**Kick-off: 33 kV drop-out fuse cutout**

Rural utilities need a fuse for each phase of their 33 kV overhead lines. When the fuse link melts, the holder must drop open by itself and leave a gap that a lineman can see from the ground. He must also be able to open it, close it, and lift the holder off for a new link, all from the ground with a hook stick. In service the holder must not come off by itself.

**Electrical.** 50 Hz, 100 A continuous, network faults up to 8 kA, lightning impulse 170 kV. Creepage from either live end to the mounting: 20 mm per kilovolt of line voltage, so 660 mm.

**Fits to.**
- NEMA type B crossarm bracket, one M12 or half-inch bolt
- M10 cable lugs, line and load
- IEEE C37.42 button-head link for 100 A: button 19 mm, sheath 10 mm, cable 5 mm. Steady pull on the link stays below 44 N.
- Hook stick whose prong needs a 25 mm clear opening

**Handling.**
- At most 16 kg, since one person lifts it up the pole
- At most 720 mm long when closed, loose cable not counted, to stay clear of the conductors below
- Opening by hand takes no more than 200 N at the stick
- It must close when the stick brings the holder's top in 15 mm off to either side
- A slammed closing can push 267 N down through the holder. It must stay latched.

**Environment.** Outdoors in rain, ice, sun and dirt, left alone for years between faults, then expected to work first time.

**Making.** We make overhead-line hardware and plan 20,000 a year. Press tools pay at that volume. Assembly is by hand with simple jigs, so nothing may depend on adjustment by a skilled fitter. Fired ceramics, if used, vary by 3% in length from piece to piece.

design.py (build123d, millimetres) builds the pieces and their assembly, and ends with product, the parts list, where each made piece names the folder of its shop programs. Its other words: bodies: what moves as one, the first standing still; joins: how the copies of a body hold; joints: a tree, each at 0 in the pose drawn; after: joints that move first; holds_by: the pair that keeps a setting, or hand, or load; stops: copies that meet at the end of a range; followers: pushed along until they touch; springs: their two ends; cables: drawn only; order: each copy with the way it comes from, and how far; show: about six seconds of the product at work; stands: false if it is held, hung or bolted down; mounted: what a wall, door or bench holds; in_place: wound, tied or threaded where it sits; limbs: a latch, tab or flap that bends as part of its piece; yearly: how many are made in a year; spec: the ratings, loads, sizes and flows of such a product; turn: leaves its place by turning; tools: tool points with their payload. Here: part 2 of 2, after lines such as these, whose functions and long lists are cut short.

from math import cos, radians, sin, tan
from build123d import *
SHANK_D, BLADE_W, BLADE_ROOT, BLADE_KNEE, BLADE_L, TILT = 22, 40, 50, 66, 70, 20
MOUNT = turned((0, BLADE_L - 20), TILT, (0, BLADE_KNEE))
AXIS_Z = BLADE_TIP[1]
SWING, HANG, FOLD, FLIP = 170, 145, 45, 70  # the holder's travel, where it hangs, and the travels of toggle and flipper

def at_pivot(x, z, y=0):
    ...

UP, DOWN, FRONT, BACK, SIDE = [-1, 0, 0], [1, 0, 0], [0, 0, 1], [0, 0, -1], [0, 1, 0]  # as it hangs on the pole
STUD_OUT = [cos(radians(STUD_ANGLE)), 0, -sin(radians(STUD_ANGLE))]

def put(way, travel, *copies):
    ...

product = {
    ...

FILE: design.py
    "order": [
        {"put": ["Insulator-1"]},
        put(FRONT, 60, "End insert-1", "End insert-2"),
        {"put": ["Top cement-1", "Bottom cement-1"], "in_place": "poured"},
        put(BACK, 60, "Centre insert-1"),
        {"put": ["Centre cement-1"], "in_place": "poured"},
        {"group": "hinge", "steps": [
            {"put": ["Hinge-1"]},
            put(DOWN, 80, "Lower contact-1"), put(DOWN, 80, "Backup leaf-1"),
            put(UP, 20, "Hinge rivet-1", "Hinge rivet-2")]},
        put(DOWN, 40, "@hinge"), put(DOWN, 70, "Lower terminal-1"),
        {"put": ["Hinge bolt-1"], "path": [[45, 0, 0], [0, 50, 0]]},
        put(UP, 20, "Lock washer-2"), put(UP, 20, "Nut-2"),
        {"group": "hood", "steps": [
            {"put": ["Hood-1"]},
            put(DOWN, 40, "Backup spring-1"), put(DOWN, 40, "Top contact-1"),
            put(UP, 20, "Top terminal-1"), put(UP, 20, "Hood rivet-1")]},
        {"group": "hooks", "steps": [{"put": ["Hook support-1"]}, put(DOWN, 60, "Hook rod-1")]},
        put(UP, 50, "@hood"), put(UP, 70, "Frame bolt-1"), put(DOWN, 30, "@hooks"),
        put(DOWN, 20, "Lock washer-1"), put(DOWN, 20, "Nut-1"),
        put(FRONT, 40, "Terminal bolt-1", "Terminal bolt-2"), put(BACK, 40, "Plain washer-1", "Plain washer-2"),
        put(BACK, 40, "Lock washer-3", "Lock washer-4"), put(BACK, 40, "Nut-3", "Nut-4"),
        {"group": "flipper", "steps": [{"put": ["Flipper-1"]}, put(UP, 30, "Flipper spring-1")]},  # held wound until pinned
        {"group": "holder", "steps": [
            {"put": ["Liner-1"]},
            {"put": ["Fuse tube-1"], "in_place": "wound"},
            put(UP, 40, "Top ferrule-1"), put(DOWN, 40, "Bottom ferrule-1"),
            put(SIDE, 30, "Ferrule pin-1", "Ferrule pin-2", "Ferrule pin-3"),
            put(BACK, 50, "Trunnion-1"), put(SIDE, 30, "Toggle pin-1"),
            put(DOWN, 30, "@flipper"), put(SIDE, 70, "Flipper pin-1"),
            put(UP, 480, "Fuse link-1"), put(UP, 20, "Cap-1"),
            put(STUD_OUT, 20, "Cable turn-1"), put(STUD_OUT, 20, "Cable bolt-1")]},
        {"put": ["@holder"], "turn": {"at": at_pivot(0, 0), "axis": SIDE, "angle": HANG},  # as it hangs from the hook stick
         "path": [[-7, 0, -4.5], [-26, 0, 0], [-14, 0, 13], [0, 0, 80]]},
    ],
    "show": [
        {"move": {"flip": FLIP}, "seconds": 0.6},
        {"move": {"swing": 15, "toggle": -16.4}, "seconds": 0.5},
        {"move": {"swing": 35, "toggle": -37.5}, "seconds": 0.4},
        {"move": {"swing": SWING}, "seconds": 1.5},
        {"move": {"toggle": 0}, "seconds": 0.7},
        {"move": {"flip": 0}, "seconds": 0.6},
        {"move": {"swing": 3}, "seconds": 1.3},
        {"move": {"swing": 0}, "seconds": 0.6},
    ],
    "stands": False,
    "mounted": ["Centre insert-1"],
    "spec": {
        "volts": 33000, "amps": 100, "hz": 50, "ka": 8, "bil_kv": 170, "watts_lost": 15, "cooling": "AN", "grams": 14000,
        "mates": [["Terminal bolt-1", "stud M10"], ["Terminal bolt-2", "stud M10"], ["Top ferrule-1", "C37.42 link button"],
                  ["Centre insert-1", "lug M12", [MOUNT[0], 0, AXIS_Z - MOUNT[1]], [cos(radians(TILT)), 0, sin(radians(TILT))]]],
        # Off load, a hook stick pulls the ring and the latch yields; the open holder is then lifted out
        "swap": {"pull": FRONT, "grip": "Top ferrule-1", "release": "latch", "live": False, "tools": True},
        "loads": [{"on": "Cap-1", "newtons": 267, "way": DOWN}],
    },
}
